We make vacuum lifting gear and sell it through dealers, mostly to builders of robot palletising cells. They ask for an area vacuum gripper that runs off a separate blower, in two versions: a foam face for flat goods and suction cups for uneven goods.

1. Volume: 400 of each version a year. Works cost: at most 250 euros with foam and 320 with cups, tooling spread over three years.
2. Payload with the whole face covered, -40 kPa, slow handling and a safety factor of two: 12 kg with foam, 29 kg with cups. Theoretical holding force at -60 kPa: 350 N and 867 N.
3. A carton of 240 x 200 mm, centred under the face, must also lift, at 6 kg and 12 kg, with no adjustment. Our smallest source moves 710 litres a minute.
4. The face follows height differences of 6 mm with foam and 20 mm with cups.
5. Housing 400 mm long and 130 mm wide. Soft parts may stand out 5 mm on each side. The mounting face is at most 125 mm above the load. Mass: at most 5 kg each.
6. The robot's flat bracket covers 110 mm of the length, mid-top. Its four M8 screws sit 104 mm apart across the gripper and usually 90 mm along it, but this varies. Sensors need M8 fixings on both long sides.
7. The hose has a 32 mm bore, leaves upward, and can be moved to either end. A gauge, a vacuum switch and blow-off connect by G1/8, from above or from one end.
8. Dusty cartons, -10 to 60 C. Picking is level; carrying tilts up to 45 degrees. A filter protects the blower.
9. Dealers stock both versions, so they should share parts. Worn faces are changed on site with hand tools, without opening the housing.
10. We saw, mill, turn, route, laser-cut, bend and weld. Suppliers cast, forge, extrude, mould rubber and plastics, die-cut, print parts, plate and anodise.

**Design reasoning**

**What the face has to deliver**

1. *Foam area.* 12 kg x 9.81 x 2 = 235 N, which at 40 kPa needs 5,890 mm2. At -60 kPa, 350 N needs 5,830 mm2. I use 65 oblong openings of 8 x 13.5 mm, 94.3 mm2 each: 6,127 mm2, or 368 N. At 13 mm long they would give 5,867 mm2, which holds 11.96 kg and misses the 12 by 0.04.

2. *Cup load.* 867 N over 23 cups is 38 N each. A bellows of 47 mm over the folds and 22 mm at the waists has a mean diameter of 34.5 mm, or 935 mm2. That gives 56 N at -60 kPa before the bellows' own spring force. I rate it at 38 N, to be confirmed by pull tests.

3. *Part coverage.* The 240 mm carton fully covers 43 foam openings or 11 cups. The other 22 openings or 12 cups draw free air, so each suction point must look after itself.

**Shutting off what the carton misses**

4. *Ball valves, not throttles.* Under a cup, a throttle that leaks as little as a shut valve would be about 1.1 mm2 and pass 9 l/min. Porous board can leak about 8 l/min under one cup, so little vacuum would reach it. A loose 6 mm stainless ball stays down while little air moves, and rushing air lifts it 3 mm onto a 90 degree seat. Picking is level, so gravity reopens it by then and no spring is needed.

5. *The gap round the ball sets the closing flow.* A 6.6 mm pocket under foam shuts at an estimated 9.5 l/min: 65 x 9.5 = 618, inside the 710 available. Cups need more air while they fold, so their pocket is 8 mm and shuts at an estimated 34 l/min. With all 23 covered each gets 710 / 23 = 31 l/min, so the valves should stay open while the bellows draw in. That is close, and a source above 23 x 34 = 782 l/min would shut them early: the closing flow must be measured and larger sources throttled.

6. *A bleed notch in each seat* lets a point that seals late still be emptied. It passes about 2 l/min under foam and 9 under a cup. With the carton, the shut valves leak 22 x 2 = 44 or 12 x 9 = 108 l/min.

**One housing for two faces**

7. *Extruded body with end caps.* Milling from solid starts with a 400 x 130 x 66 block of 9.3 kg and needs undercut slots along its length. A sheet box would need separate rails and valve blocks. An extrusion in 6063-T6 gives the chamber, four T-slots, screw bosses and three valve ridges in one section. Both versions share the die, so 800 bodies a year pay for it. This is the main choice made for the cost target.

8. *Walls.* Floor and top are 3.5 mm and the lower sides 4 mm. With 60 kPa of vacuum and 75 kPa from squeezed foam I estimate a floor bow of 0.25 mm and at most 85 MPa, to be tested.

9. *Robot slots.* Two top slots 104 mm apart take bought M8 nuts of 18 x 14 x 5.5, which slide to suit the bracket. Each carries 867 / 4 = 217 N. If it bears only on the 2.5 mm lip's edge, the bending is 108 x 5 / (14 x 2.5²/6) = 37 MPa. Side slots take the same nut for sensors. Tightening to 12 N m governs: it presses the top lips with about 84 MPa and the side ones with 160, against a yield of about 170. A nut that sits off centre bears on only 1.4 mm of one side lip, with about 190 MPa, so a lower torque must be set for sensors.

10. *Caps.* They are milled from 6061-T6. At 800 plain and 800 ported caps a year I don't expect a casting die to pay. Four M5 screws clamp a rim and lands metal to metal, with a 2 mm nitrile gasket in a 1.6 mm recess. Each cap has two G1/8 ports on top, and one cap has four more in its end, so eight in all.

11. *Hose.* Two equal openings lie 103 mm each side of the middle, under plates with the same M4 pattern. One plate holds the spigot and the other is blank; they swap, together with the screen under the spigot, to move the hose. The plates start 59 mm from the middle, which clears the bracket's 55.

**Faces that wear out**

12. *Foam.* A 0.5 mm PET film, bonded for good, keeps the balls in. The 20 mm pad sits on it with a removable adhesive, so a worn pad comes off and the balls stay. Two 5 mm pins locate both.

13. *Cups.* A flat cup can't follow 20 mm. These bellows reach 47 mm and fold by 27. One more fold adds 17 mm and puts the mounting face at 130, over the limit. A hollow screw passes through each cup from the lip and clamps its neck to the housing, so one 5 mm key changes a cup from outside.

**How each piece is made**

- Bodies: extruded, sawn, milled and tapped. Holes for cap screws, plate screws and pins are blind, so none leaks.
- Caps: milled from flat bar, tumbled, anodised black for foam and blue for cups.
- Plates: laser-cut from 4 mm aluminium; only the inlet plate is bored.
- Spigot and cup nipples: turned 6061-T6. The nipples are also broached and cross-slotted.
- Screen: laser-cut 304 sheet. Film: laser-cut PET.
- Gasket: steel-rule die. Pad: routed EPDM sponge.
- Cups: moulded silicone. The folds are undercut inside and out, so the mould needs side jaws and a core that the cup is stripped from.
- Bought: balls, screws, pins, O-rings, plugs and slot nuts.

There is no cable, and the only hose is the customer's.

**Assembly and service**

1. Wash the body and blow the seats clear.
2. Hang a gasket on each cap's pilot, fit the caps, and tighten the M5 screws to 4 N m.
3. Lay in the plate O-rings and the screen. Bond the spigot into its plate from below.
4. Fit both plates at 2.7 N m, then the port plugs.
5. Turn the face up. Foam: press in the pins, drop in 65 balls, bond the film, stick on the pad. Cups: drop in 23 balls, then screw in each cup with its nipple at 1.5 N m.
6. Turn the gripper back and slide in the slot nuts through the caps' notches.

Cups are changed face up, because the ball lies on the nipple.

**Check against the brief**

- Cost: not costed, so 250 and 320 euros aren't shown; pieces, labour and tooling must be added up before release. The shared extrusion, milled caps and common plates serve it.
- 12 kg with foam: met at the drawn size, as 6,127 x 0.04 / 2 / 9.81 = 12.5 kg. Openings routed 0.5 mm short miss it, so a closer tolerance must be set. 350 N: met by calculation, 368 N.
- 29 kg and 867 N with cups: to be tested. At -40 kPa the 38 N rating gives 867 x 40/60 / 2 / 9.81 = 29.5 kg. On leaky board I estimate only -35 kPa at the cups, which gives 867 x 35/60 / 2 / 9.81 = 26 kg, the payload that the data sheet gives for such board. Before release each cup must pull 29 x 9.81 x 2 / 23 = 24.7 N at -40 kPa in the pull tests, where its 935 mm2 give 37.4 N less the bellows' own spring force; if it falls short, its waists must be widened, which may cost some stroke.
- 240 mm carton: to be tested, as the closing flows are estimates. The sums give 43 x 0.192 = 8.3 kg and 11 x 1.28 = 14.1 kg against 6 and 12, but only 11 x 1.12 = 12.3 kg at the -35 kPa of leaky board. If uncovered valves stay open, their pockets must be narrower.
- Height differences: cups met in travel, 27 mm against 20. Foam to be tested: it can give 8 mm, but squeezing the whole pad that far takes about 0.075 x 45,800 = 3.4 kN, so it suits local steps. If 6 mm steps leak, the pad must be softer.
- Size: housing met, 400 x 130. Cups stand out 45 + 23.5 - 65 = 3.5 mm a side against 5: met relaxed, to be tested folded. Mounting height met, 86.5 and 113 mm against 125.
- Mass: 7.6 kg estimated for the pair, neither over 4.5 kg against 5; to be weighed.
- Bracket: met, 55 mm against the plates' 59. Hose: met, a 32 mm spigot at either end. G1/8 ports: met, four above and four in one end. Sensor fixings: met by the side slots, but their M8 nuts are ordered separately, as the four supplied serve the bracket.
- Temperature, dust and tilt: to be tested at the limits. The full payload at 45 degrees is missed, as the last weak spot shows.
- Shared parts: met. Plates, spigot, gaskets and extrusion are common, and the caps differ only in colour.
- Changing worn faces: met for cups, with one 5 mm key. Whether the pad peels off and leaves the film in place is to be tested; if not, its adhesive must be weaker.

Weak spots that stay open:

- Pockets bored 0.1 mm over raise the foam closing flow to about 11 l/min, and 65 x 11 = 715. A few openings must then be covered; the carton covers 43.
- The cup version needs six cups covered on the smallest source; the carton covers 11.
- Nothing filters dust ahead of the valves; it is blown back through a port. If balls jam in the dust test, each point needs a strainer.
- Moves at 5 m/s2 halve the payload. So does a 45 degree tilt, as at a friction of 0.5 holding takes cos 45 + sin 45 / 0.5 = 2.1 times the weight; both at once take up to 2.12 + 5 / 9.81 x √(1 + 1/0.5²) = 3.3 times. A full load could slide off, so the data sheet divides every payload by 2.1 for the tilt and by 3.3 for both at once, and has heavier loads carried level and slowly. Mending this takes more suction area; otherwise the buyer must be asked whether the lower payloads will do.

design.py (build123d, millimetres) builds the pieces and their assembly, and ends with product, the parts list, where each made piece names the folder of its shop programs. Its other words: bodies: what moves as one, the first standing still; joins: how the copies of a body hold; joints: a tree, each at 0 in the pose drawn; holds_by: the pair that keeps a setting, or hand, or load; loose: taken away before the rest moves; stops: copies that meet at the end of a range; springs: their two ends; order: each copy with the way it comes from, and how far; show: about six seconds of the product at work; flexes: a piece that bends as the hinge; part_of: the larger machine; yearly: how many are made in a year; spec: the ratings, loads, sizes and flows of such a product; tools: tool points with their payload.

FILE: design.py
"""A pair of blower-fed area vacuum grippers, 130 x 400, with ball check valves: one with a foam face, one with bellows cups."""
import functools
import math

from build123d import *


# Housing: x along the bar, z = 0 at its underside
length, width, height = 400, 130, 66
body_l = 360
corner_r, edge_r, die_r = 4, 1, 0.5
# Under 60 kPa of vacuum and 75 kPa from the squeezed foam the floor bows 0.25, and no wall has over 85 MPa.
wall, flank, chamber_r = 3.5, 4, 2  # floor, top and slot backs; lower side walls; the chamber's corners
flute_r, flute_z = 0.5, (4, 7.5, 11, 29)
lead_in, mouth_break = 0.6, 0.3  # on thread ends, bores and pilots; on the ball pockets, pin holes and stems
drill_point = 118

# T-slots for M8 slot nuts 18 x 14 x 5.5; 12 N m, which presses the side slots' lips with 160 MPa
slot_depth, slot_lip, slot_floor_r = 8.5, 2.5, 1
top_slot_y, top_opening, top_slot_w = 52, 10, 20
side_slot_z, side_opening = 38, 13
side_slot_w = 18.6  # centres the nut behind the wide opening, so that it bears on 1.4 or more of each lip
nut_w, nut_l, nut_t, nut_thread, nut_pitch = 18, 14, 5.5, 8, 1.25
nut_edge, nut_ball_d, nut_ball_y = 0.3, 3, 6.5  # its spring ball holds it against the lips
nut_x = 45  # under the robot's bracket, which lies between the two top plates

# Three ridges on the floor hold the valves
row_y = 45
ridge_h, ridge_w, ridge_top = 16, 13, 7
# A ball weighs 8.7 mN and shuts at 9.5 l/min in a foam pocket, at 34 l/min in a cup's.
# A source of 710 l/min shuts all 65 foam valves. It gives each of the 23 cups 31 l/min, so covered cups fold with their valves open;
# it shuts the uncovered ones if the load covers six cups or more.
ball_d, ball_lift = 6, 3
pocket_d, seat_d, valve_hole = 6.6, 6, 3.5  # the seat is a 90 degree cone
cup_pocket_d = 8  # beyond the nipple's tap drill; the gap round the ball sets the closing flow
# Each seat has a bleed notch, through which a point that seals late is still emptied; the ball's fall lays it open for cleaning.
foam_bleed_d, foam_bleed_offset, foam_bleed_depth = 2, 1.8, 8.5  # 0.24 mm2, 2 l/min
cup_bleed_d, cup_bleed_offset = 4, 1.1  # 1.1 mm2, 9 l/min

# Cap screws ISO 4762 M5, in blind holes in solid bosses; 4 N m, with medium thread lock
cap_screw, cap_screw_l, cap_screw_core, cap_screw_hole = 5, 25, 4.2, 5.5
cap_screw_head, cap_screw_key = 8.5, 4
cap_bore, cap_bore_depth = 9.5, 5.5
upper_screw, lower_screw = (32, 57), (57, 8)
boss = 5.5  # metal round a screw's centre
cap_screw_tap, cap_screw_drill = 13, 16

# End caps
# The gasket lies in a recess, whose rim and four lands meet the extrusion. Sheet of 1.8 to 2.2 is squeezed by 11 to 27%.
gasket_t, gasket_gap = 2, 1.6
gasket_web, gasket_play, cap_rim = 4, 0.3, 0.8
cap_t = (length - body_l) / 2 - gasket_gap
cap_edge_r = 1
notch_r, notch_side, notch_lip = 2.2, 1.2, 0.2  # round corners in the notches, set back so that they clear the slots' section
panel_w, panel_h, panel_z, panel_depth = 76, 24, 32, 0.8
upper_land, lower_land = (29.3, 58.5), (52, 8)  # the lands' inner corners
pilot_l, pilot_play, pilot_r, pilot_rim = 4, 0.1, 8, 3
mouth_cut, mouth_depth = 0.5, 3  # the pilot's seat is milled into the slots' backs, the ridges and the bosses
end_hollow, port_hollow = 14, 9

# Sensing ports: G1/8 to ISO 228, for studs 8 long
g18, g18_pitch, g18_core = 9.73, 0.907, 8.8
top_port_y = 22.5
top_port_tap, top_port_depth = 10, 18
face_port_y = (-27, -9, 9, 27)
ring_bore, ring_cord = 10, 1.5
ring_seat, ring_seat_depth = 13.5, 1.15
plug_af, plug_head_h, plug_edge, plug_key, plug_mouth, plug_l = 15, 4.5, 2, 6, 9, 8
flush_plug_key = 5

# Top plates, with screws ISO 4762 M4; 2.7 N m, with medium thread lock
plate_x, plate_l, plate_w, plate_t, plate_r, plate_edge = 103, 88, 92, 4, 3, 0.5
plate_screw_dx, plate_screw_dy = 72, 76
plate_screw, plate_screw_l, plate_screw_core, plate_screw_hole = 4, 10, 3.3, 4.5
plate_screw_head, plate_screw_key = 7, 3
plate_screw_tap, plate_screw_drill = 8, 10
inlet_d = 32
screen_d, screen_t, screen_play, screen_slot, screen_pitch = 40, 0.5, 0.2, 2, 3
seal_bore, seal_cord, seal_groove_w, seal_groove_depth = 48, 2, 2.8, 1.5

# Spigot for hose of 32 bore
spigot_h, spigot_d, spigot_bore = 32, 32, 26
spigot_foot_d, spigot_foot_h = 34, 8
barb_d, barb_ramp, barbs = 33, 1, 2
spigot_tip_d, spigot_nose = 29, 2
flange_d, flange_t, flange_play = 39, 1.5, 0.4  # under the plate
bond_gap = 0.08  # on the foot's diameter, for the sealing adhesive

# Foam face
foam_t, foam_squeeze = 20, 8
foam_pitch, foam_columns = 16, 22
opening_w, opening_l = 8, 13.5
film_t, clover_d, leaf_d, leaves = 0.5, 4, 3, 3
# Two pins ISO 2338 m6, pressed into reamed holes in the middle ridge, locate film and pad.
pin_d, pin_l, pin_x, pin_depth, pin_core, pin_drill = 5, 14, 172, 8, 4.8, 10
film_pin_hole, film_pin_slot, pad_pin_hole = 5.1, 7, 6

# Cup face: bellows of 2.5 folds in silicone of 50 Shore A, z = 0 at the lip
cup_reach, cup_stroke = 47, 27  # the stroke ends where the folds meet
cup_pitch, cup_columns = 49, 8
cup_d, waist_d, fold_pitch, fold_band, waist_band, fold_r = 47, 22, 17, 3.5, 4, 0.7
lip_t, lip_land = 1, 0.5
cup_wall = 1.5
# The nipple's head clamps the neck against the housing, where it seals. Wet, it pulls out at 150 N, against a cup's 38 N.
neck_d, neck_bore, neck_h, neck_squeeze = 20, 11.4, 8, 1.4

# Cup nipple: a hollow screw G1/8 that passes through the cup from the lip; z = 0 at the shoulder that bears on the housing
nipple_thread_l, nipple_bore = 7.5, 5.1  # 1.5 N m, with a dry thread lock that can't run onto the ball
nipple_relief_d, nipple_relief_w = 8.4, 1.3
stem_d, head_d, head_h, head_r = 12, 18.5, 2.5, 0.5
nipple_key, nipple_key_depth = 5.05, 6  # socket as in ISO 4762, for a 5 key to ISO 2936; reached through the cup
bypass_w, bypass_depth = 2.5, 2
nipple_tap = nipple_thread_l + 1.5 * g18_pitch
nipple_drill = 10.3  # the tap drill's depth

foam_unit_xy = (-22, 372)

BASE = (Align.CENTER, Align.CENTER, Align.MIN)
TOP = (Align.CENTER, Align.CENTER, Align.MAX)
FOOT = (Align.CENTER, Align.MIN)
CORNER = (Align.MIN, Align.MIN)
SIDES = (-1, 1)


def staggered(columns, pitch):
    """Suction points in three rows; the middle row has one less."""
    rows = ((-row_y, columns), (0, columns - 1), (row_y, columns))
    return [((i - (n - 1) / 2) * pitch, y) for y, n in rows for i in range(n)]


def cone_h(d):
    """Height of a drill's point."""
    return d / 2 / math.tan(math.radians(drill_point / 2))


def resting(hole):
    """Height of a ball's centre over the hole that it rests in."""
    return math.sqrt(ball_d**2 - hole**2) / 2


def seat_apex(ball_z):
    """Apex of the 90 degree seat on which a ball shuts after its lift."""
    return ball_z + ball_lift + ball_d / 2 * math.sqrt(2)


def pocket_depth(ball_z, d):
    """Where a pocket's full diameter ends."""
    return seat_apex(ball_z) - seat_d / 2 - cone_h(d - seat_d)


foam_points = staggered(foam_columns, foam_pitch)
cup_points = staggered(cup_columns, cup_pitch)
foam_ball_z = resting(clover_d)
cup_ball_z = nipple_thread_l + resting(nipple_bore)
cap_screws = [(s * y, z) for y, z in (upper_screw, lower_screw) for s in SIDES]
plate_centres = [(s * plate_x, 0) for s in SIDES]
plate_holes = [(sx * plate_screw_dx / 2, sy * plate_screw_dy / 2) for sx in SIDES for sy in SIDES]
plate_screws = [(px + x, y) for px, _ in plate_centres for x, y in plate_holes]
slot_room = slot_depth - slot_lip
top_slot_floor, side_slot_floor = height - slot_depth, width / 2 - slot_depth
side_notch_w, top_notch_w = side_slot_w + 2 * notch_side, top_slot_w + 2 * notch_side
chamber_y = side_slot_floor - wall
mouth_w = 2 * (chamber_y + mouth_cut)
mouth_h = upper_screw[1] - boss - ridge_h + 2 * mouth_cut
pilot_z = ridge_h - mouth_cut + mouth_h / 2
pilot_w, pilot_h = mouth_w - 2 * pilot_play, mouth_h - 2 * pilot_play
pin_points = [(s * pin_x, 0) for s in SIDES]
seal_mean_d = seal_bore + seal_cord
recess_d, recess_depth = screen_d + 2 * screen_play, screen_t + screen_play / 2
cup_h = cup_reach + neck_squeeze / 2  # half of the squeeze lies at each face of the neck
stem_end = neck_squeeze - neck_h
nipple_end = stem_end - head_h


def outline():
    """The outer shape that extrusion and caps share."""
    with BuildSketch() as shape:
        Rectangle(width, height, align=FOOT)
        fillet(shape.vertices().group_by(Axis.Y)[-1], corner_r)
        fillet(shape.vertices().group_by(Axis.Y)[0], edge_r)
    return shape.sketch


def sharp(sketch):
    """The corners of a sketch that lie between two straight edges."""
    ends = [Vector(v) for line in sketch.edges().filter_by(GeomType.LINE) for v in line.vertices()]
    return [v for v in sketch.vertices() if ends.count(Vector(v)) == 2]


def chamber():
    """The vacuum chamber's section: it runs round the slots, screw bosses and valve ridges."""
    side, slot_low, ceiling = width / 2 - flank, side_slot_z - side_slot_w / 2 - flank, top_slot_floor - wall
    boss_in, boss_out, boss_low = upper_screw[0] - boss, upper_screw[0] + boss, upper_screw[1] - boss
    shoulder = ridge_h - (ridge_w - ridge_top) / 2
    with BuildSketch() as room:
        Polygon((0, wall), (row_y, wall), (row_y, lower_screw[1] + boss), (side, lower_screw[1] + boss), (side, slot_low),
                (chamber_y, slot_low), (chamber_y, ceiling), (boss_out + ceiling - boss_low, ceiling), (boss_out, boss_low),
                (boss_in, boss_low), (boss_in, height - wall), (0, height - wall), align=None)
        with Locations((0, 0), (row_y, 0)):
            Polygon((-ridge_w / 2, 0), (ridge_w / 2, 0), (ridge_w / 2, shoulder), (ridge_top / 2, ridge_h),
                    (-ridge_top / 2, ridge_h), (-ridge_w / 2, shoulder), align=None, mode=Mode.SUBTRACT)
        mirror(about=Plane.YZ)
        fillet(sharp(room), chamber_r)
    return room.sketch


def t_slot(room_w, opening):
    """A T-slot's section, standing on its floor."""
    with BuildSketch() as slot:
        Rectangle(room_w, slot_room, align=FOOT)
        fillet(slot.vertices().group_by(Axis.Y)[0], slot_floor_r)
        Rectangle(opening, slot_depth, align=FOOT)
    return slot.sketch


@functools.cache
def section():
    """The extrusion's section: one chamber and four T-slots."""
    room, top_slot, side_slot = chamber(), t_slot(top_slot_w, top_opening), t_slot(side_slot_w, side_opening)
    with BuildSketch() as profile:
        add(outline())
        for s in SIDES:
            with Locations((s * top_slot_y, top_slot_floor)):
                add(top_slot, mode=Mode.SUBTRACT)
            with Locations(Location((s * side_slot_floor, side_slot_z), -90 * s)):
                add(side_slot, mode=Mode.SUBTRACT)
        fillet(sharp(profile), die_r)
        with Locations([(s * width / 2, z) for s in SIDES for z in flute_z]):
            Circle(flute_r, mode=Mode.SUBTRACT)
        add(room, mode=Mode.SUBTRACT)
    return profile.sketch


def pilot(inset=0):
    """The section of the caps' pilot."""
    with BuildSketch() as shape, Locations((0, pilot_z)):
        RectangleRounded(pilot_w - 2 * inset, pilot_h - 2 * inset, pilot_r - inset)
    return shape.sketch


@functools.cache
def housing():
    """The extrusion with what both versions have: the caps' seats, two inlet positions on top, and the tapped holes."""
    profile, mouth = section(), pilot(-pilot_play)
    with BuildPart() as bar:
        with BuildSketch(Plane.YZ):
            add(profile)
        extrude(amount=body_l / 2, both=True)
        for s in SIDES:
            end = Plane(origin=(s * body_l / 2, 0, 0), x_dir=(0, s, 0), z_dir=(s, 0, 0))
            with BuildSketch(end):
                add(mouth)
            extrude(amount=-mouth_depth, mode=Mode.SUBTRACT)
            with Locations(end), Locations(cap_screws):
                Cylinder(cap_screw / 2, cap_screw_tap, align=TOP, mode=Mode.SUBTRACT)
                Cylinder(cap_screw_core / 2, cap_screw_drill, align=TOP, mode=Mode.SUBTRACT)
        with Locations((0, 0, height)):
            with Locations(plate_centres):  # inlet and the screen's recess
                Cylinder(inlet_d / 2, wall, align=TOP, mode=Mode.SUBTRACT)
                Cylinder(recess_d / 2, recess_depth, align=TOP, mode=Mode.SUBTRACT)
            with Locations(plate_screws):  # blind, so that they don't leak
                Cylinder(plate_screw / 2, plate_screw_tap, align=TOP, mode=Mode.SUBTRACT)
                Cylinder(plate_screw_core / 2, plate_screw_drill, align=TOP, mode=Mode.SUBTRACT)
        with BuildSketch(Plane.XY.offset(height)), Locations(plate_centres):  # O-ring grooves
            Circle((seal_mean_d + seal_groove_w) / 2)
            Circle((seal_mean_d - seal_groove_w) / 2, mode=Mode.SUBTRACT)
        extrude(amount=-seal_groove_depth, mode=Mode.SUBTRACT)
    return bar.part


def valve_bore(ball_z, d, mouth):
    """One valve's room: its mouth as (radius, z) points, then a pocket of diameter d, the seat and the hole into the chamber."""
    apex = seat_apex(ball_z)
    with BuildPart() as bore:
        with BuildSketch(Plane.XZ):
            Polygon((0, 0), *mouth, (d / 2, pocket_depth(ball_z, d)), (seat_d / 2, apex - seat_d / 2),
                    (valve_hole / 2, apex - valve_hole / 2), (valve_hole / 2, ridge_h), (0, ridge_h), align=None)
        revolve(axis=Axis.Z)
    return bore.part


def make_foam_body():
    bar, bore = housing(), valve_bore(foam_ball_z, pocket_d, [(pocket_d / 2 + mouth_break, 0), (pocket_d / 2, mouth_break)])
    with BuildPart() as body:
        add(bar)
        with Locations(foam_points):
            add(bore, mode=Mode.SUBTRACT)
            with Locations((foam_bleed_offset, 0)):  # the seat's bleed notch
                Cylinder(foam_bleed_d / 2, foam_bleed_depth, align=BASE, mode=Mode.SUBTRACT)
        with Locations(pin_points):  # blind
            Cylinder(pin_d / 2, pin_depth, align=BASE, mode=Mode.SUBTRACT)
            Cylinder(pin_core / 2, pin_drill, align=BASE, mode=Mode.SUBTRACT)
            Cone(pin_d / 2 + mouth_break, pin_d / 2, mouth_break, align=BASE, mode=Mode.SUBTRACT)
    return body.part


def make_cup_body():
    mouth = [(g18 / 2, 0), (g18 / 2, nipple_tap), (g18_core / 2, nipple_tap), (g18_core / 2, nipple_drill),
             (cup_pocket_d / 2, nipple_drill + cone_h(g18_core - cup_pocket_d))]
    bar, bore = housing(), valve_bore(cup_ball_z, cup_pocket_d, mouth)
    with BuildPart() as body:
        add(bar)
        with Locations(cup_points):
            add(bore, mode=Mode.SUBTRACT)
            with Locations((cup_bleed_offset, 0)):  # the seat's bleed notch
                Cylinder(cup_bleed_d / 2, ridge_h, align=BASE, mode=Mode.SUBTRACT)
    return body.part


def cap_outline():
    """The caps' shape: notches in line with the slots, and a little larger, let the nuts in."""
    with BuildSketch() as notches:
        with Locations((top_slot_y, top_slot_floor)):
            RectangleRounded(top_notch_w, slot_room + notch_lip, notch_r, align=FOOT)
        with Locations((top_slot_y - top_notch_w / 2, top_slot_floor + notch_r)):
            Rectangle((top_notch_w + top_opening) / 2, slot_depth, align=CORNER)
        with Locations((side_slot_floor, side_slot_z)):
            RectangleRounded(slot_room + notch_lip, side_notch_w, notch_r, align=(Align.MIN, Align.CENTER))
        with Locations((width / 2, side_slot_z)):
            Rectangle(slot_depth, side_opening)
        mirror(about=Plane.YZ)
    with BuildSketch() as shape:
        add(outline())
        add(notches.sketch, mode=Mode.SUBTRACT)
        fillet(sharp(shape), die_r)
    return shape.sketch


def gasket_recess():
    """It leaves a rim all round and a land at each screw, on which the cap is clamped metal to metal."""
    side, top, beyond = width / 2 - cap_rim, height - cap_rim, top_slot_y - top_opening / 2
    with BuildSketch() as shape:
        Polygon((0, cap_rim), (lower_land[0], cap_rim), lower_land, (side, lower_land[1]), (side, top), (beyond, top),
                (beyond, upper_land[1]), upper_land, (upper_land[0], top), (0, top), align=None)
        mirror(about=Plane.YZ)
        fillet([v for v in shape.vertices() if math.isclose(abs(v.X), side) and math.isclose(v.Y, top)], corner_r - cap_rim)
        fillet(sharp(shape), notch_r)
    return shape.sketch


def panel():
    """The recessed field on the caps' outer face."""
    with BuildSketch() as shape, Locations((0, panel_z)):
        RectangleRounded(panel_w, panel_h, notch_r)
    return shape.sketch


def cap_blank(hollow_depth):
    """x = 0 is the face on the gasket. The hollow leads the chamber's vacuum to the sensing ports."""
    inner, outer = Plane.YZ.offset(-gasket_gap), Plane.YZ.offset(cap_t)
    with BuildPart() as cap:
        with BuildSketch(inner):
            add(outline())
        extrude(amount=gasket_gap + cap_t)
        fillet(cap.faces().sort_by(Axis.X)[-1].edges(), cap_edge_r)
        with BuildSketch(inner):
            add(cap_outline())
        extrude(amount=gasket_gap + cap_t, mode=Mode.INTERSECT)
        with BuildSketch(inner):
            add(gasket_recess())
        extrude(amount=gasket_gap, mode=Mode.SUBTRACT)
        with BuildSketch(Plane.YZ):
            add(pilot())
        extrude(amount=-pilot_l)
        chamfer(cap.faces().sort_by(Axis.X)[0].edges(), lead_in)
        with BuildSketch(Plane.YZ.offset(hollow_depth)):
            add(pilot(pilot_rim))
        extrude(amount=-hollow_depth - pilot_l, mode=Mode.SUBTRACT)
        with BuildSketch(outer):
            add(panel())
        extrude(amount=-panel_depth, mode=Mode.SUBTRACT)
        with Locations(outer), Locations(cap_screws):
            CounterBoreHole(cap_screw_hole / 2, cap_bore / 2, cap_bore_depth, cap_t + gasket_gap)
        with Locations([(cap_t / 2, s * top_port_y, height) for s in SIDES]):
            Cylinder(ring_seat / 2, ring_seat_depth, align=TOP, mode=Mode.SUBTRACT)
            Cylinder(g18 / 2, top_port_tap, align=TOP, mode=Mode.SUBTRACT)
            Cylinder(g18_core / 2, top_port_depth, align=TOP, mode=Mode.SUBTRACT)
            with Locations((0, 0, -top_port_depth)):
                Cone(0, g18_core / 2, cone_h(g18_core), align=TOP, mode=Mode.SUBTRACT)
    return cap.part


def make_end_cap():
    return cap_blank(end_hollow)


def make_port_cap():
    """The end cap with the other four of the eight sensing ports in its face."""
    plain = cap_blank(port_hollow)
    with BuildPart() as cap:
        add(plain)
        with Locations(Plane.YZ.offset(cap_t)), Locations([(y, panel_z) for y in face_port_y]):
            Cylinder(g18 / 2, cap_t, align=TOP, mode=Mode.SUBTRACT)
    return cap.part


def make_end_gasket():
    """NBR of 50 Shore A. It hangs on the cap's pilot and passes inside the slots, screws and lands; 4 kN close it."""
    edge, clear = cap_rim + gasket_play, cap_screw_hole / 2
    side, foot, inboard = width / 2 - edge, row_y + gasket_web / 2, upper_land[0] - 2 * gasket_play
    notch_y, notch_z = side_slot_floor - gasket_play, side_slot_z - side_notch_w / 2 - gasket_play
    low, high, ceiling = lower_screw[1] + clear, upper_screw[1] - clear, top_slot_floor - gasket_play
    with BuildPart() as gasket:
        with BuildSketch() as shape:
            Polygon((0, edge), (foot, edge), (foot, low), (side, low), (side, notch_z), (notch_y, notch_z), (notch_y, ceiling),
                    (upper_screw[0] + clear, ceiling), (upper_screw[0] + clear, high), (inboard, high), (inboard, height - edge),
                    (0, height - edge), align=None)
            mirror(about=Plane.YZ)
            add(pilot(), mode=Mode.SUBTRACT)
            with Locations((0, edge + gasket_web)):  # leaves the middle ridge's end free
                Rectangle(2 * (foot - gasket_web), ridge_h, align=FOOT, mode=Mode.SUBTRACT)
            fillet(sharp(shape), edge_r)
        extrude(amount=gasket_t)
    return gasket.part


def make_blank_plate():
    with BuildPart() as plate:
        with BuildSketch():
            RectangleRounded(plate_l, plate_w, plate_r)
        extrude(amount=plate_t)
        chamfer(plate.faces().sort_by(Axis.Z)[-1].edges(), plate_edge)
        with Locations(plate_holes):
            Hole(plate_screw_hole / 2)
    return plate.part


def make_inlet_plate():
    blank = make_blank_plate()
    with BuildPart() as plate:
        add(blank)
        Hole(spigot_foot_d / 2)
        Cylinder((flange_d + flange_play) / 2, flange_t, align=BASE, mode=Mode.SUBTRACT)  # takes the spigot's flange
        mouth = plate.edges().filter_by(GeomType.CIRCLE).filter_by_position(Axis.Z, flange_t, flange_t).sort_by(SortBy.RADIUS)[0]
        chamfer(mouth, lead_in)
    return plate.part


def hose_seat():
    """(radius, z) along the spigot's outside, from the top of its foot to its tip."""
    step = (spigot_h - spigot_nose - spigot_foot_h) / barbs
    points = [((spigot_foot_d - bond_gap) / 2, spigot_foot_h - 2 * barb_ramp)]
    for i in range(barbs):
        z = spigot_foot_h + i * step
        points += [(spigot_d / 2, z), (barb_d / 2, z + barb_ramp)]
    return points + [(spigot_d / 2, spigot_h - spigot_nose), (spigot_tip_d / 2, spigot_h)]


def make_spigot():
    """z = 0 is the plate's top. It goes in from below, so that its flange takes the pull of the hose."""
    bore, seat = spigot_bore / 2, hose_seat()
    with BuildPart() as spigot:
        with BuildSketch(Plane.XZ):
            Polygon((bore, lead_in - plate_t), (bore + lead_in, -plate_t), (flange_d / 2, -plate_t), (flange_d / 2, flange_t - plate_t),
                    (seat[0][0], flange_t - plate_t), *seat, (bore + lead_in, spigot_h), (bore, spigot_h - lead_in), align=None)
        revolve(axis=Axis.Z)
    return spigot.part


def make_inlet_screen():
    """A coarse strainer between chamber and hose. Dust passes it, to the filter ahead of the blower."""
    reach = int(spigot_bore / 2 / screen_pitch)
    with BuildPart() as screen:
        with BuildSketch():
            Circle(screen_d / 2)
            for y in (i * screen_pitch for i in range(-reach, reach + 1)):
                with Locations((0, y)):
                    SlotOverall(round(math.sqrt(inlet_d**2 - 4 * y**2)) - screen_slot, screen_slot, mode=Mode.SUBTRACT)
        extrude(amount=screen_t)
    return screen.part


def make_retaining_film():
    """Each ball rests in a clover, whose leaves let the air by."""
    with BuildSketch() as clover:
        Circle(clover_d / 2)
        with PolarLocations(clover_d / 2, leaves, start_angle=90):
            Circle(leaf_d / 2)
    with BuildPart() as film:
        with BuildSketch():
            RectangleRounded(length, width, edge_r)
            with Locations(foam_points):
                add(clover.sketch, mode=Mode.SUBTRACT)
            with Locations(pin_points[0]):
                Circle(film_pin_hole / 2, mode=Mode.SUBTRACT)
            with Locations(pin_points[1]):
                SlotOverall(film_pin_slot, film_pin_hole, mode=Mode.SUBTRACT)
        extrude(amount=film_t)
    return film.part


def make_foam_pad():
    """65 openings of 94 mm2 hold 368 N at -60 kPa."""
    with BuildPart() as pad:
        with BuildSketch():
            RectangleRounded(length, width, edge_r)
            with Locations(foam_points):
                SlotOverall(opening_l, opening_w, rotation=90, mode=Mode.SUBTRACT)
            with Locations(pin_points):
                Circle(pad_pin_hole / 2, mode=Mode.SUBTRACT)
        extrude(amount=foam_t)
    return pad.part


def cup_skins():
    """(radius, z) of the cup's outside and inside, from the lip up."""
    rim, waist, shoulder = cup_d / 2, waist_d / 2, cup_h - neck_h
    outside, inside = [(rim, 0), (rim, lip_t)], [(rim - lip_land, 0)]
    for fold in (fold_pitch, 2 * fold_pitch):
        middle = fold - fold_pitch / 2
        outside += [(waist, middle + s * waist_band / 2) for s in SIDES] + [(rim, fold + s * fold_band / 2) for s in SIDES]
        inside += [(waist - cup_wall, middle + s * (waist_band + cup_wall) / 2) for s in SIDES]
        inside += [(rim - cup_wall, fold + s * (fold_band - cup_wall) / 2) for s in SIDES]
    outside += [(neck_d / 2, shoulder + cup_wall), (neck_d / 2, cup_h)]
    inside += [(neck_d / 2 - lip_land, shoulder), (neck_bore / 2 + lead_in, shoulder), (neck_bore / 2, shoulder + lead_in), (neck_bore / 2, cup_h)]
    return outside, inside


def make_suction_cup():
    outside, inside = cup_skins()
    with BuildPart() as cup:
        with BuildSketch(Plane.XZ) as half:
            Polygon(*outside, *inside[::-1], align=None)
            fillet(half.vertices().filter_by_position(Axis.Y, fold_band, 2 * fold_pitch + fold_band), fold_r)
        revolve(axis=Axis.Z)
    return cup.part


def make_cup_nipple():
    """Its head lies inside the cup, and the valve ball rests on its cross-slotted end."""
    thread_r, relief_r = g18 / 2, nipple_relief_d / 2
    with BuildPart() as nipple:
        with BuildSketch(Plane.XZ) as half:
            Polygon((0, nipple_thread_l), (thread_r - lead_in, nipple_thread_l), (thread_r, nipple_thread_l - lead_in), (thread_r, nipple_relief_w),
                    (relief_r, nipple_relief_w), (relief_r, 0), (stem_d / 2 - mouth_break, 0), (stem_d / 2, -mouth_break), (stem_d / 2, stem_end),
                    (head_d / 2, stem_end), (head_d / 2, nipple_end), (0, nipple_end), align=None)
            fillet(half.vertices().group_by(Axis.X)[-1], head_r)
        revolve(axis=Axis.Z)
        Hole(nipple_bore / 2)
        with BuildSketch(Plane.XY.offset(nipple_end)):
            RegularPolygon(nipple_key / 2, 6, major_radius=False)
        extrude(amount=nipple_key_depth, mode=Mode.SUBTRACT)
        with BuildSketch(Plane.XY.offset(nipple_thread_l)):
            Rectangle(stem_d, bypass_w)
            Rectangle(bypass_w, stem_d)
        extrude(amount=-bypass_depth, mode=Mode.SUBTRACT)
    return nipple.part


# Bought parts
def hexagon(z, key, depth):
    with BuildPart() as socket:
        with BuildSketch(Plane.XY.offset(z)):
            RegularPolygon(key / 2, 6, major_radius=False)
        extrude(amount=-depth)
    return socket.part


def socket_screw(d, shank, head, key):
    with BuildPart() as screw:
        Cylinder(head / 2, d, align=BASE)
        chamfer(screw.edges().sort_by(Axis.Z)[-1], d / 10)
        Cylinder(d / 2, shank, align=TOP)
        chamfer(screw.edges().sort_by(Axis.Z)[0], d / 8)
        add(hexagon(d, key, 0.55 * d), mode=Mode.SUBTRACT)
    return screw.part


def make_cap_screw():
    return socket_screw(cap_screw, cap_screw_l, cap_screw_head, cap_screw_key)


def make_plate_screw():
    return socket_screw(plate_screw, plate_screw_l, plate_screw_head, plate_screw_key)


def make_port_plug():
    with BuildPart() as plug:
        Cylinder(plug_af / math.sqrt(3), plug_head_h, align=BASE)
        fillet(plug.edges().sort_by(Axis.Z)[-1], plug_edge)
        add(hexagon(plug_head_h, plug_af, plug_head_h), mode=Mode.INTERSECT)
        Cylinder(g18 / 2, plug_l, align=TOP)
        chamfer(plug.edges().sort_by(Axis.Z)[0], lead_in)
        add(hexagon(plug_head_h, plug_key, plug_head_h), mode=Mode.SUBTRACT)
        with Locations((0, 0, plug_head_h)):
            Cone(0, plug_mouth / 2, cone_h(plug_mouth), align=TOP, mode=Mode.SUBTRACT)
    return plug.part


def make_flush_plug():
    with BuildPart() as plug:
        Cylinder(g18 / 2, plug_l, align=TOP)
        chamfer(plug.edges().filter_by(GeomType.CIRCLE), lead_in)
        add(hexagon(0, flush_plug_key, plug_l / 2), mode=Mode.SUBTRACT)
    return plug.part


def make_slot_nut():
    with BuildPart() as nut:
        Box(nut_l, nut_w, nut_t, align=BASE)
        chamfer(nut.edges().filter_by(Axis.X).group_by(Axis.Z)[0], slot_floor_r)
        chamfer(nut.edges().filter_by(Axis.X).group_by(Axis.Z)[-1], nut_edge)
        Hole(nut_thread / 2)
        with Locations((0, nut_ball_y, nut_t - slot_room)):
            Sphere(nut_ball_d / 2, align=BASE)
    return nut.part


def make_locating_pin():
    with BuildPart() as pin:
        Cylinder(pin_d / 2, pin_l, align=BASE)
        chamfer(pin.edges().filter_by(GeomType.CIRCLE), lead_in)
    return pin.part


def o_ring(bore, cord):
    with BuildPart() as ring:
        Torus((bore + cord) / 2, cord / 2)
    return ring.part


def make_valve_ball():
    with BuildPart() as ball:
        Sphere(ball_d / 2)
    return ball.part


foam_unit = Location((*foam_unit_xy, foam_t + film_t))
cup_unit = Location((0, 0, cup_reach))
units = (foam_unit, cup_unit)
left_end = Location((-body_l / 2 - gasket_gap, 0, 0), (0, 0, 180))
right_end = Location((body_l / 2 + gasket_gap, 0, 0))
ends = (left_end, right_end)
end_face = Location(Plane.YZ)
nut_places = [(sx * nut_x, sy * top_slot_y, height - slot_lip - nut_t) for sy in SIDES for sx in SIDES]

if __name__ == "__main__":
    end_cap, port_cap, gasket = make_end_cap(), make_port_cap(), make_end_gasket()
    inlet_plate, blank_plate, spigot, screen = make_inlet_plate(), make_blank_plate(), make_spigot(), make_inlet_screen()
    cup, nipple, ball, nut = make_suction_cup(), make_cup_nipple(), make_valve_ball(), make_slot_nut()
    m5, m4, plug, flush_plug = make_cap_screw(), make_plate_screw(), make_port_plug(), make_flush_plug()
    ring, seal, pin = o_ring(ring_bore, ring_cord), o_ring(seal_bore, seal_cord), make_locating_pin()
    assembly = Compound(children=[
        foam_unit * make_foam_body(),  # Foam body-1
        cup_unit * make_cup_body(),  # Cup body-1
        foam_unit * left_end * end_cap,  # Black end cap-1
        foam_unit * right_end * port_cap,  # Black port cap-1
        cup_unit * left_end * end_cap,  # Blue end cap-1
        cup_unit * right_end * port_cap,  # Blue port cap-1
        *[u * e * end_face * Pos(0, 0, -(gasket_t + gasket_gap) / 2) * gasket for u in units for e in ends],  # End gasket
        *[u * e * end_face * Pos(y, z, cap_t - cap_bore_depth) * m5 for u in units for e in ends for y, z in cap_screws],  # Cap screw
        *[u * e * Pos(cap_t / 2, s * top_port_y, height - ring_seat_depth / 2) * ring for u in units for e in ends for s in SIDES],  # Plug O-ring
        *[u * e * Pos(cap_t / 2, s * top_port_y, height) * plug for u in units for e in ends for s in SIDES],  # Port plug
        *[u * right_end * end_face * Pos(y, panel_z, cap_t - panel_depth) * flush_plug for u in units for y in face_port_y],  # Flush plug
        *[u * Pos(x, y, height - seal_groove_depth / 2) * seal for u in units for x, y in plate_centres],  # Plate O-ring
        *[u * Pos(-plate_x, 0, height - recess_depth) * screen for u in units],  # Inlet screen
        *[u * Pos(-plate_x, 0, height) * inlet_plate for u in units],  # Inlet plate
        *[u * Pos(-plate_x, 0, height + plate_t) * spigot for u in units],  # Spigot
        *[u * Pos(plate_x, 0, height) * blank_plate for u in units],  # Blank plate
        *[u * Pos(x, y, height + plate_t) * m4 for u in units for x, y in plate_screws],  # Plate screw
        *[u * Pos(place) * nut for u in units for place in nut_places],  # Slot nut
        *[foam_unit * Pos(x, y, foam_ball_z) * ball for x, y in foam_points],  # Valve ball
        *[cup_unit * Pos(x, y, cup_ball_z) * ball for x, y in cup_points],  # Valve ball
        *[foam_unit * Pos(x, y, pin_depth - pin_l) * pin for x, y in pin_points],  # Locating pin
        foam_unit * Pos(0, 0, -film_t) * make_retaining_film(),  # Retaining film-1
        foam_unit * Pos(0, 0, -film_t - foam_t) * make_foam_pad(),  # Foam pad-1
        *[cup_unit * Pos(x, y) * nipple for x, y in cup_points],  # Cup nipple
        *[cup_unit * Pos(x, y, -cup_reach) * cup for x, y in cup_points],  # Suction cup
    ])


def copies(name, count, first=1):
    return [f"{name}-{i}" for i in range(first, first + count)]


def of_unit(k, name):
    """The copies of a common piece that belong to unit k: 0 has the foam, 1 the cups."""
    return copies(name, per_unit[name], k * per_unit[name] + 1)


def thread(male, d, pitch, start, end):
    return {"male": male, "d": d, "pitch": pitch, "from": start, "to": end}


def at(unit, *point):
    return list((unit * Pos(*point)).position)


def housing_steps(k):
    """Caps, plates and plugs of unit k."""
    body, *caps = shells[k]
    steps = [{"put": [body], "from": UP, "travel": 10}]
    for j, (cap, way, back) in enumerate(zip(caps, (LEFT, RIGHT), (RIGHT, LEFT))):
        steps += [{"group": cap, "steps": [{"put": [cap]}, {"put": [of_unit(k, "End gasket")[j]], "from": back, "travel": 10}]},
                  {"put": [f"@{cap}"], "from": way, "travel": 10},
                  {"put": of_unit(k, "Cap screw")[4 * j:4 * j + 4], "from": way, "travel": 35}]
    return steps + [
        {"put": of_unit(k, "Plate O-ring") + of_unit(k, "Inlet screen"), "from": UP, "travel": 10},
        {"group": f"inlet {k + 1}", "steps": [{"put": of_unit(k, "Inlet plate")}, {"put": of_unit(k, "Spigot"), "from": DOWN, "travel": 40}]},
        {"put": [f"@inlet {k + 1}"], "from": UP, "travel": 10},
        {"put": of_unit(k, "Blank plate"), "from": UP, "travel": 10},
        {"put": of_unit(k, "Plate screw"), "from": UP, "travel": 15},
        {"put": of_unit(k, "Plug O-ring"), "from": UP, "travel": 10},
        {"put": of_unit(k, "Port plug"), "from": UP, "travel": 15},
        {"put": of_unit(k, "Flush plug"), "from": RIGHT, "travel": 15}]


def nut_steps(k):
    names = copies("Slot nut", len(nut_places), k * len(nut_places) + 1)
    return [{"put": names[0::2], "from": LEFT, "travel": nut_travel}, {"put": names[1::2], "from": RIGHT, "travel": nut_travel}]


UP, DOWN, LEFT, RIGHT = [0, 0, 1], [0, 0, -1], [-1, 0, 0], [1, 0, 0]
per_unit = {"End gasket": 2, "Cap screw": 8, "Plug O-ring": 4, "Port plug": 4, "Flush plug": 4, "Plate O-ring": 2,
            "Inlet screen": 1, "Inlet plate": 1, "Spigot": 1, "Blank plate": 1, "Plate screw": 8}
shells = (["Foam body-1", "Black end cap-1", "Black port cap-1"], ["Cup body-1", "Blue end cap-1", "Blue port cap-1"])
grippers = ("foam gripper", "cup gripper")
cups, nipples = (copies(name, len(cup_points)) for name in ("Suction cup", "Cup nipple"))
pins = copies("Locating pin", len(pin_points))
foam_balls, cup_balls = copies("Valve ball", len(foam_points)), copies("Valve ball", len(cup_points), len(foam_points) + 1)
# Each valve: joint, ball, unit, place, and the piece that the open ball rests on
valves = [(f"foam valve {i + 1}", foam_balls[i], 0, (*p, foam_ball_z), "Retaining film-1") for i, p in enumerate(foam_points)]
valves += [(f"cup valve {i + 1}", cup_balls[i], 1, (*p, cup_ball_z), nipples[i]) for i, p in enumerate(cup_points)]
nuts = list(zip(copies("Slot nut", 2 * len(nut_places)), [(k, place) for k in (0, 1) for place in nut_places]))
nut_travel = length / 2 - nut_x + nut_l
foam_force, cup_force = 368, 867
carton_l = 240
uncovered = [joint for joint, _, _, (x, _, _), _ in valves if abs(x) > carton_l / 2]

product = {
    "name": "Area vacuum gripper, foam and suction cup versions",
    "yearly": 400,
    "part_of": "palletising robot",
    "pieces": {
        "Foam body": {"folder": "foam_body", "material": "aluminium 6063-T6", "finish": "aluminium"},
        "Cup body": {"folder": "cup_body", "material": "aluminium 6063-T6", "finish": "aluminium",
                     "threads": [thread(False, g18, g18_pitch, [x, y, 0], [x, y, nipple_tap]) for x, y in cup_points]},
        "Black end cap": {"folder": "end_cap", "material": "aluminium 6061-T6", "finish": "#1b1b1d anodised aluminium"},
        "Blue end cap": {"folder": "end_cap", "material": "aluminium 6061-T6", "finish": "#1c5590 anodised aluminium"},
        "Black port cap": {"folder": "port_cap", "material": "aluminium 6061-T6", "finish": "#1b1b1d anodised aluminium"},
        "Blue port cap": {"folder": "port_cap", "material": "aluminium 6061-T6", "finish": "#1c5590 anodised aluminium"},
        "End gasket": {"folder": "end_gasket", "material": "rubber NBR", "finish": "black rubber"},
        "Inlet plate": {"folder": "inlet_plate", "material": "aluminium 6061-T6", "finish": "aluminium"},
        "Blank plate": {"folder": "blank_plate", "material": "aluminium 6061-T6", "finish": "aluminium"},
        "Spigot": {"folder": "spigot", "material": "aluminium 6061-T6", "finish": "aluminium"},
        "Inlet screen": {"folder": "inlet_screen", "material": "stainless steel 304", "finish": "stainless steel"},
        "Retaining film": {"folder": "retaining_film", "material": "PET", "finish": "black plastic"},
        "Foam pad": {"folder": "foam_pad", "material": "foam", "finish": "black foam"},  # closed-cell EPDM sponge
        "Suction cup": {"folder": "suction_cup", "material": "silicone", "finish": "#1b3d63 rubber"},
        "Cup nipple": {"folder": "cup_nipple", "material": "aluminium 6061-T6", "finish": "aluminium",
                       "threads": [thread(True, g18, g18_pitch, [0, 0, nipple_relief_w], [0, 0, nipple_thread_l])]},
        "Valve ball": {"bought": f"BALL {ball_d}", "finish": "stainless steel"},
        "Cap screw": {"bought": f"ISO4762 M{cap_screw}x{cap_screw_l}", "finish": "stainless steel"},
        "Plate screw": {"bought": f"ISO4762 M{plate_screw}x{plate_screw_l}", "finish": "stainless steel"},
        "Locating pin": {"bought": f"ISO2338 {pin_d}x{pin_l}", "finish": "stainless steel"},
        "Plug O-ring": {"bought": f"ORING {ring_bore}x{ring_cord}"},
        "Plate O-ring": {"bought": f"ORING {seal_bore}x{seal_cord}"},
        "Port plug": {"bought": "blanking plug G1/8, hexagon head with socket, nickel-plated", "material": "brass", "finish": "chrome", "grams": 11,
                      "threads": [thread(True, g18, g18_pitch, [0, 0, 0], [0, 0, -plug_l])]},
        "Flush plug": {"bought": "socket plug DIN 906 1/8, nickel-plated, coated with sealant", "material": "brass", "finish": "chrome", "grams": 4,
                       "threads": [thread(True, g18, g18_pitch, [0, 0, 0], [0, 0, -plug_l])]},
        "Slot nut": {"bought": "T-slot nut M8 18 x 14 x 5.5 with spring ball", "material": "steel", "finish": "zinc steel", "grams": 9,
                     "threads": [thread(False, nut_thread, nut_pitch, [0, 0, 0], [0, 0, nut_t])]},
    },
    "bodies": {
        "faces": ["Foam pad-1", *cups],
        "foam gripper": [*shells[0], *(c for name in per_unit for c in of_unit(0, name)), *pins, "Retaining film-1"],
        "cup gripper": [*shells[1], *(c for name in per_unit for c in of_unit(1, name)), *nipples],
        **{ball.lower(): [ball] for ball in foam_balls + cup_balls},
        **{nut.lower(): [nut] for nut, _ in nuts},
    },
    # The film is bonded for good over its whole length, caps included; its adhesive is printed from the pin holes, clear of the pockets, so that no ball sticks.
    # The pad has a removable adhesive with a fifth of that peel strength, so a worn pad comes off and leaves film and balls in place.
    # The cups need no join: each neck is clamped by its nipple.
    # The spigots are sealed into their plates with an anaerobic adhesive and its activator.
    "joins": [*[["Retaining film-1", shell, "glue"] for shell in shells[0]], ["Foam pad-1", "Retaining film-1", "glue"],
              *[[pin, "Foam body-1", "press"] for pin in pins],
              *[[f"Spigot-{k}", f"Inlet plate-{k}", "glue"] for k in (1, 2)]],
    # No axis is driven, and there are no electrics: vacuum from the cell's blower is the only supply.
    "joints": [
        {"name": "foam squeeze", "type": "slide", "on": "faces", "moves": "foam gripper", "at": at(foam_unit, 0, edge_r - width / 2, -foam_t / 2),
         "axis": DOWN, "range": [0, foam_squeeze], "flexes": "Foam pad-1"},
        {"name": "bellows stroke", "type": "slide", "on": "faces", "moves": "cup gripper", "at": at(cup_unit, 0, 0, 0),
         "axis": DOWN, "range": [0, cup_stroke], "flexes": cups[len(cups) // 2]},
        *[{"name": joint, "type": "slide", "on": grippers[k], "moves": ball.lower(), "at": at(units[k], *place),
           "axis": UP, "range": [0, ball_lift], "holds_by": "load"} for joint, ball, k, place, _ in valves],
        # The nuts stick on their spring balls until the robot's bracket is screwed to them. They run the whole slot and leave at either end
        *[{"name": f"nut {i}", "type": "slide", "on": grippers[k], "moves": nut.lower(), "at": at(units[k], *place),
           "axis": LEFT if place[0] < 0 else RIGHT, "range": [0, nut_travel], "loose": True} for i, (nut, (k, place)) in enumerate(nuts, 1)],
    ],
    "stops": [*[{"joint": joint, "at": 0, "between": [ball, rest]} for joint, ball, _, _, rest in valves],
              *[{"joint": joint, "at": ball_lift, "between": [ball, shells[k][0]]} for joint, ball, k, _, _ in valves]],
    "springs": [{"copy": cup, "from": ["faces", at(cup_unit, x, y, -cup_reach)], "to": ["cup gripper", at(cup_unit, x, y, 0)]}
                for cup, (x, y) in zip(cups, cup_points)],
    "tools": [{"on": "Foam body-1", "at": at(foam_unit, 0, 0, 0), "payload_kg": 12}, {"on": "Cup body-1", "at": at(cup_unit, 0, 0, 0), "payload_kg": 29}],
    "order": [
        *housing_steps(0),
        {"put": pins, "from": DOWN, "travel": 15},
        {"put": foam_balls, "from": DOWN, "travel": 10},
        {"put": ["Retaining film-1"], "from": DOWN, "travel": 10},
        {"put": ["Foam pad-1"], "from": DOWN, "travel": 10},
        *nut_steps(0),
        *housing_steps(1),
        {"put": cup_balls, "from": DOWN, "travel": 15},
        # Each nipple rides on the hexagon key and is pushed through its wetted cup; the pair is then screwed in.
        *[step for cup, nipple in zip(cups, nipples) for step in (
            {"group": cup, "steps": [{"put": [cup]}, {"put": [nipple], "from": DOWN, "travel": 60}]},
            {"put": [f"@{cup}"], "from": DOWN, "travel": 10})],
        *nut_steps(1),
    ],
    "show": [
        {"move": {"foam squeeze": foam_squeeze, "bellows stroke": cup_stroke / 2}, "seconds": 1.2},
        {"move": dict.fromkeys(uncovered, ball_lift), "seconds": 0.4},
        {"move": {"bellows stroke": cup_stroke}, "seconds": 1.2},
        {"move": {"bellows stroke": cup_stroke}, "seconds": 1},
        {"move": dict.fromkeys(uncovered, 0), "seconds": 0.4},
        {"move": {"foam squeeze": 0, "bellows stroke": 0}, "seconds": 1.8},
    ],
    "spec": {
        "grams": 3200 + 4400,
        "celsius": [-10, 60],
        "mates": [[cap, "G1/8"] for _, *caps in shells for cap in caps],
        # A cup's share runs through its neck and its nipple's head and thread. Four slot nuts take each body's load away.
        "loads": [{"on": "Foam body-1", "newtons": foam_force, "way": DOWN},
                  {"on": "Cup body-1", "newtons": cup_force, "way": DOWN},
                  *[{"on": copy, "newtons": round(cup_force / len(cups)), "way": DOWN} for copy in (cups[0], nipples[0])],
                  {"on": nuts[-1][0], "newtons": round(cup_force / len(nut_places)), "way": UP}],
        "flows": [{"of": "air", "bar": -0.6, "in": at(units[k], 0, 0, mouth), "out": at(units[k], -plate_x, 0, height + spigot_h),
                   "bore": round(math.sqrt(pocket_d**2 - ball_d**2), 1),
                   "open": {v[0]: 0 for v in valves if v[2] == k}, "shut": {v[0]: ball_lift for v in valves if v[2] == k}}
                  for k, mouth in enumerate((-foam_t / 2, -cup_reach / 2))],
    },
}
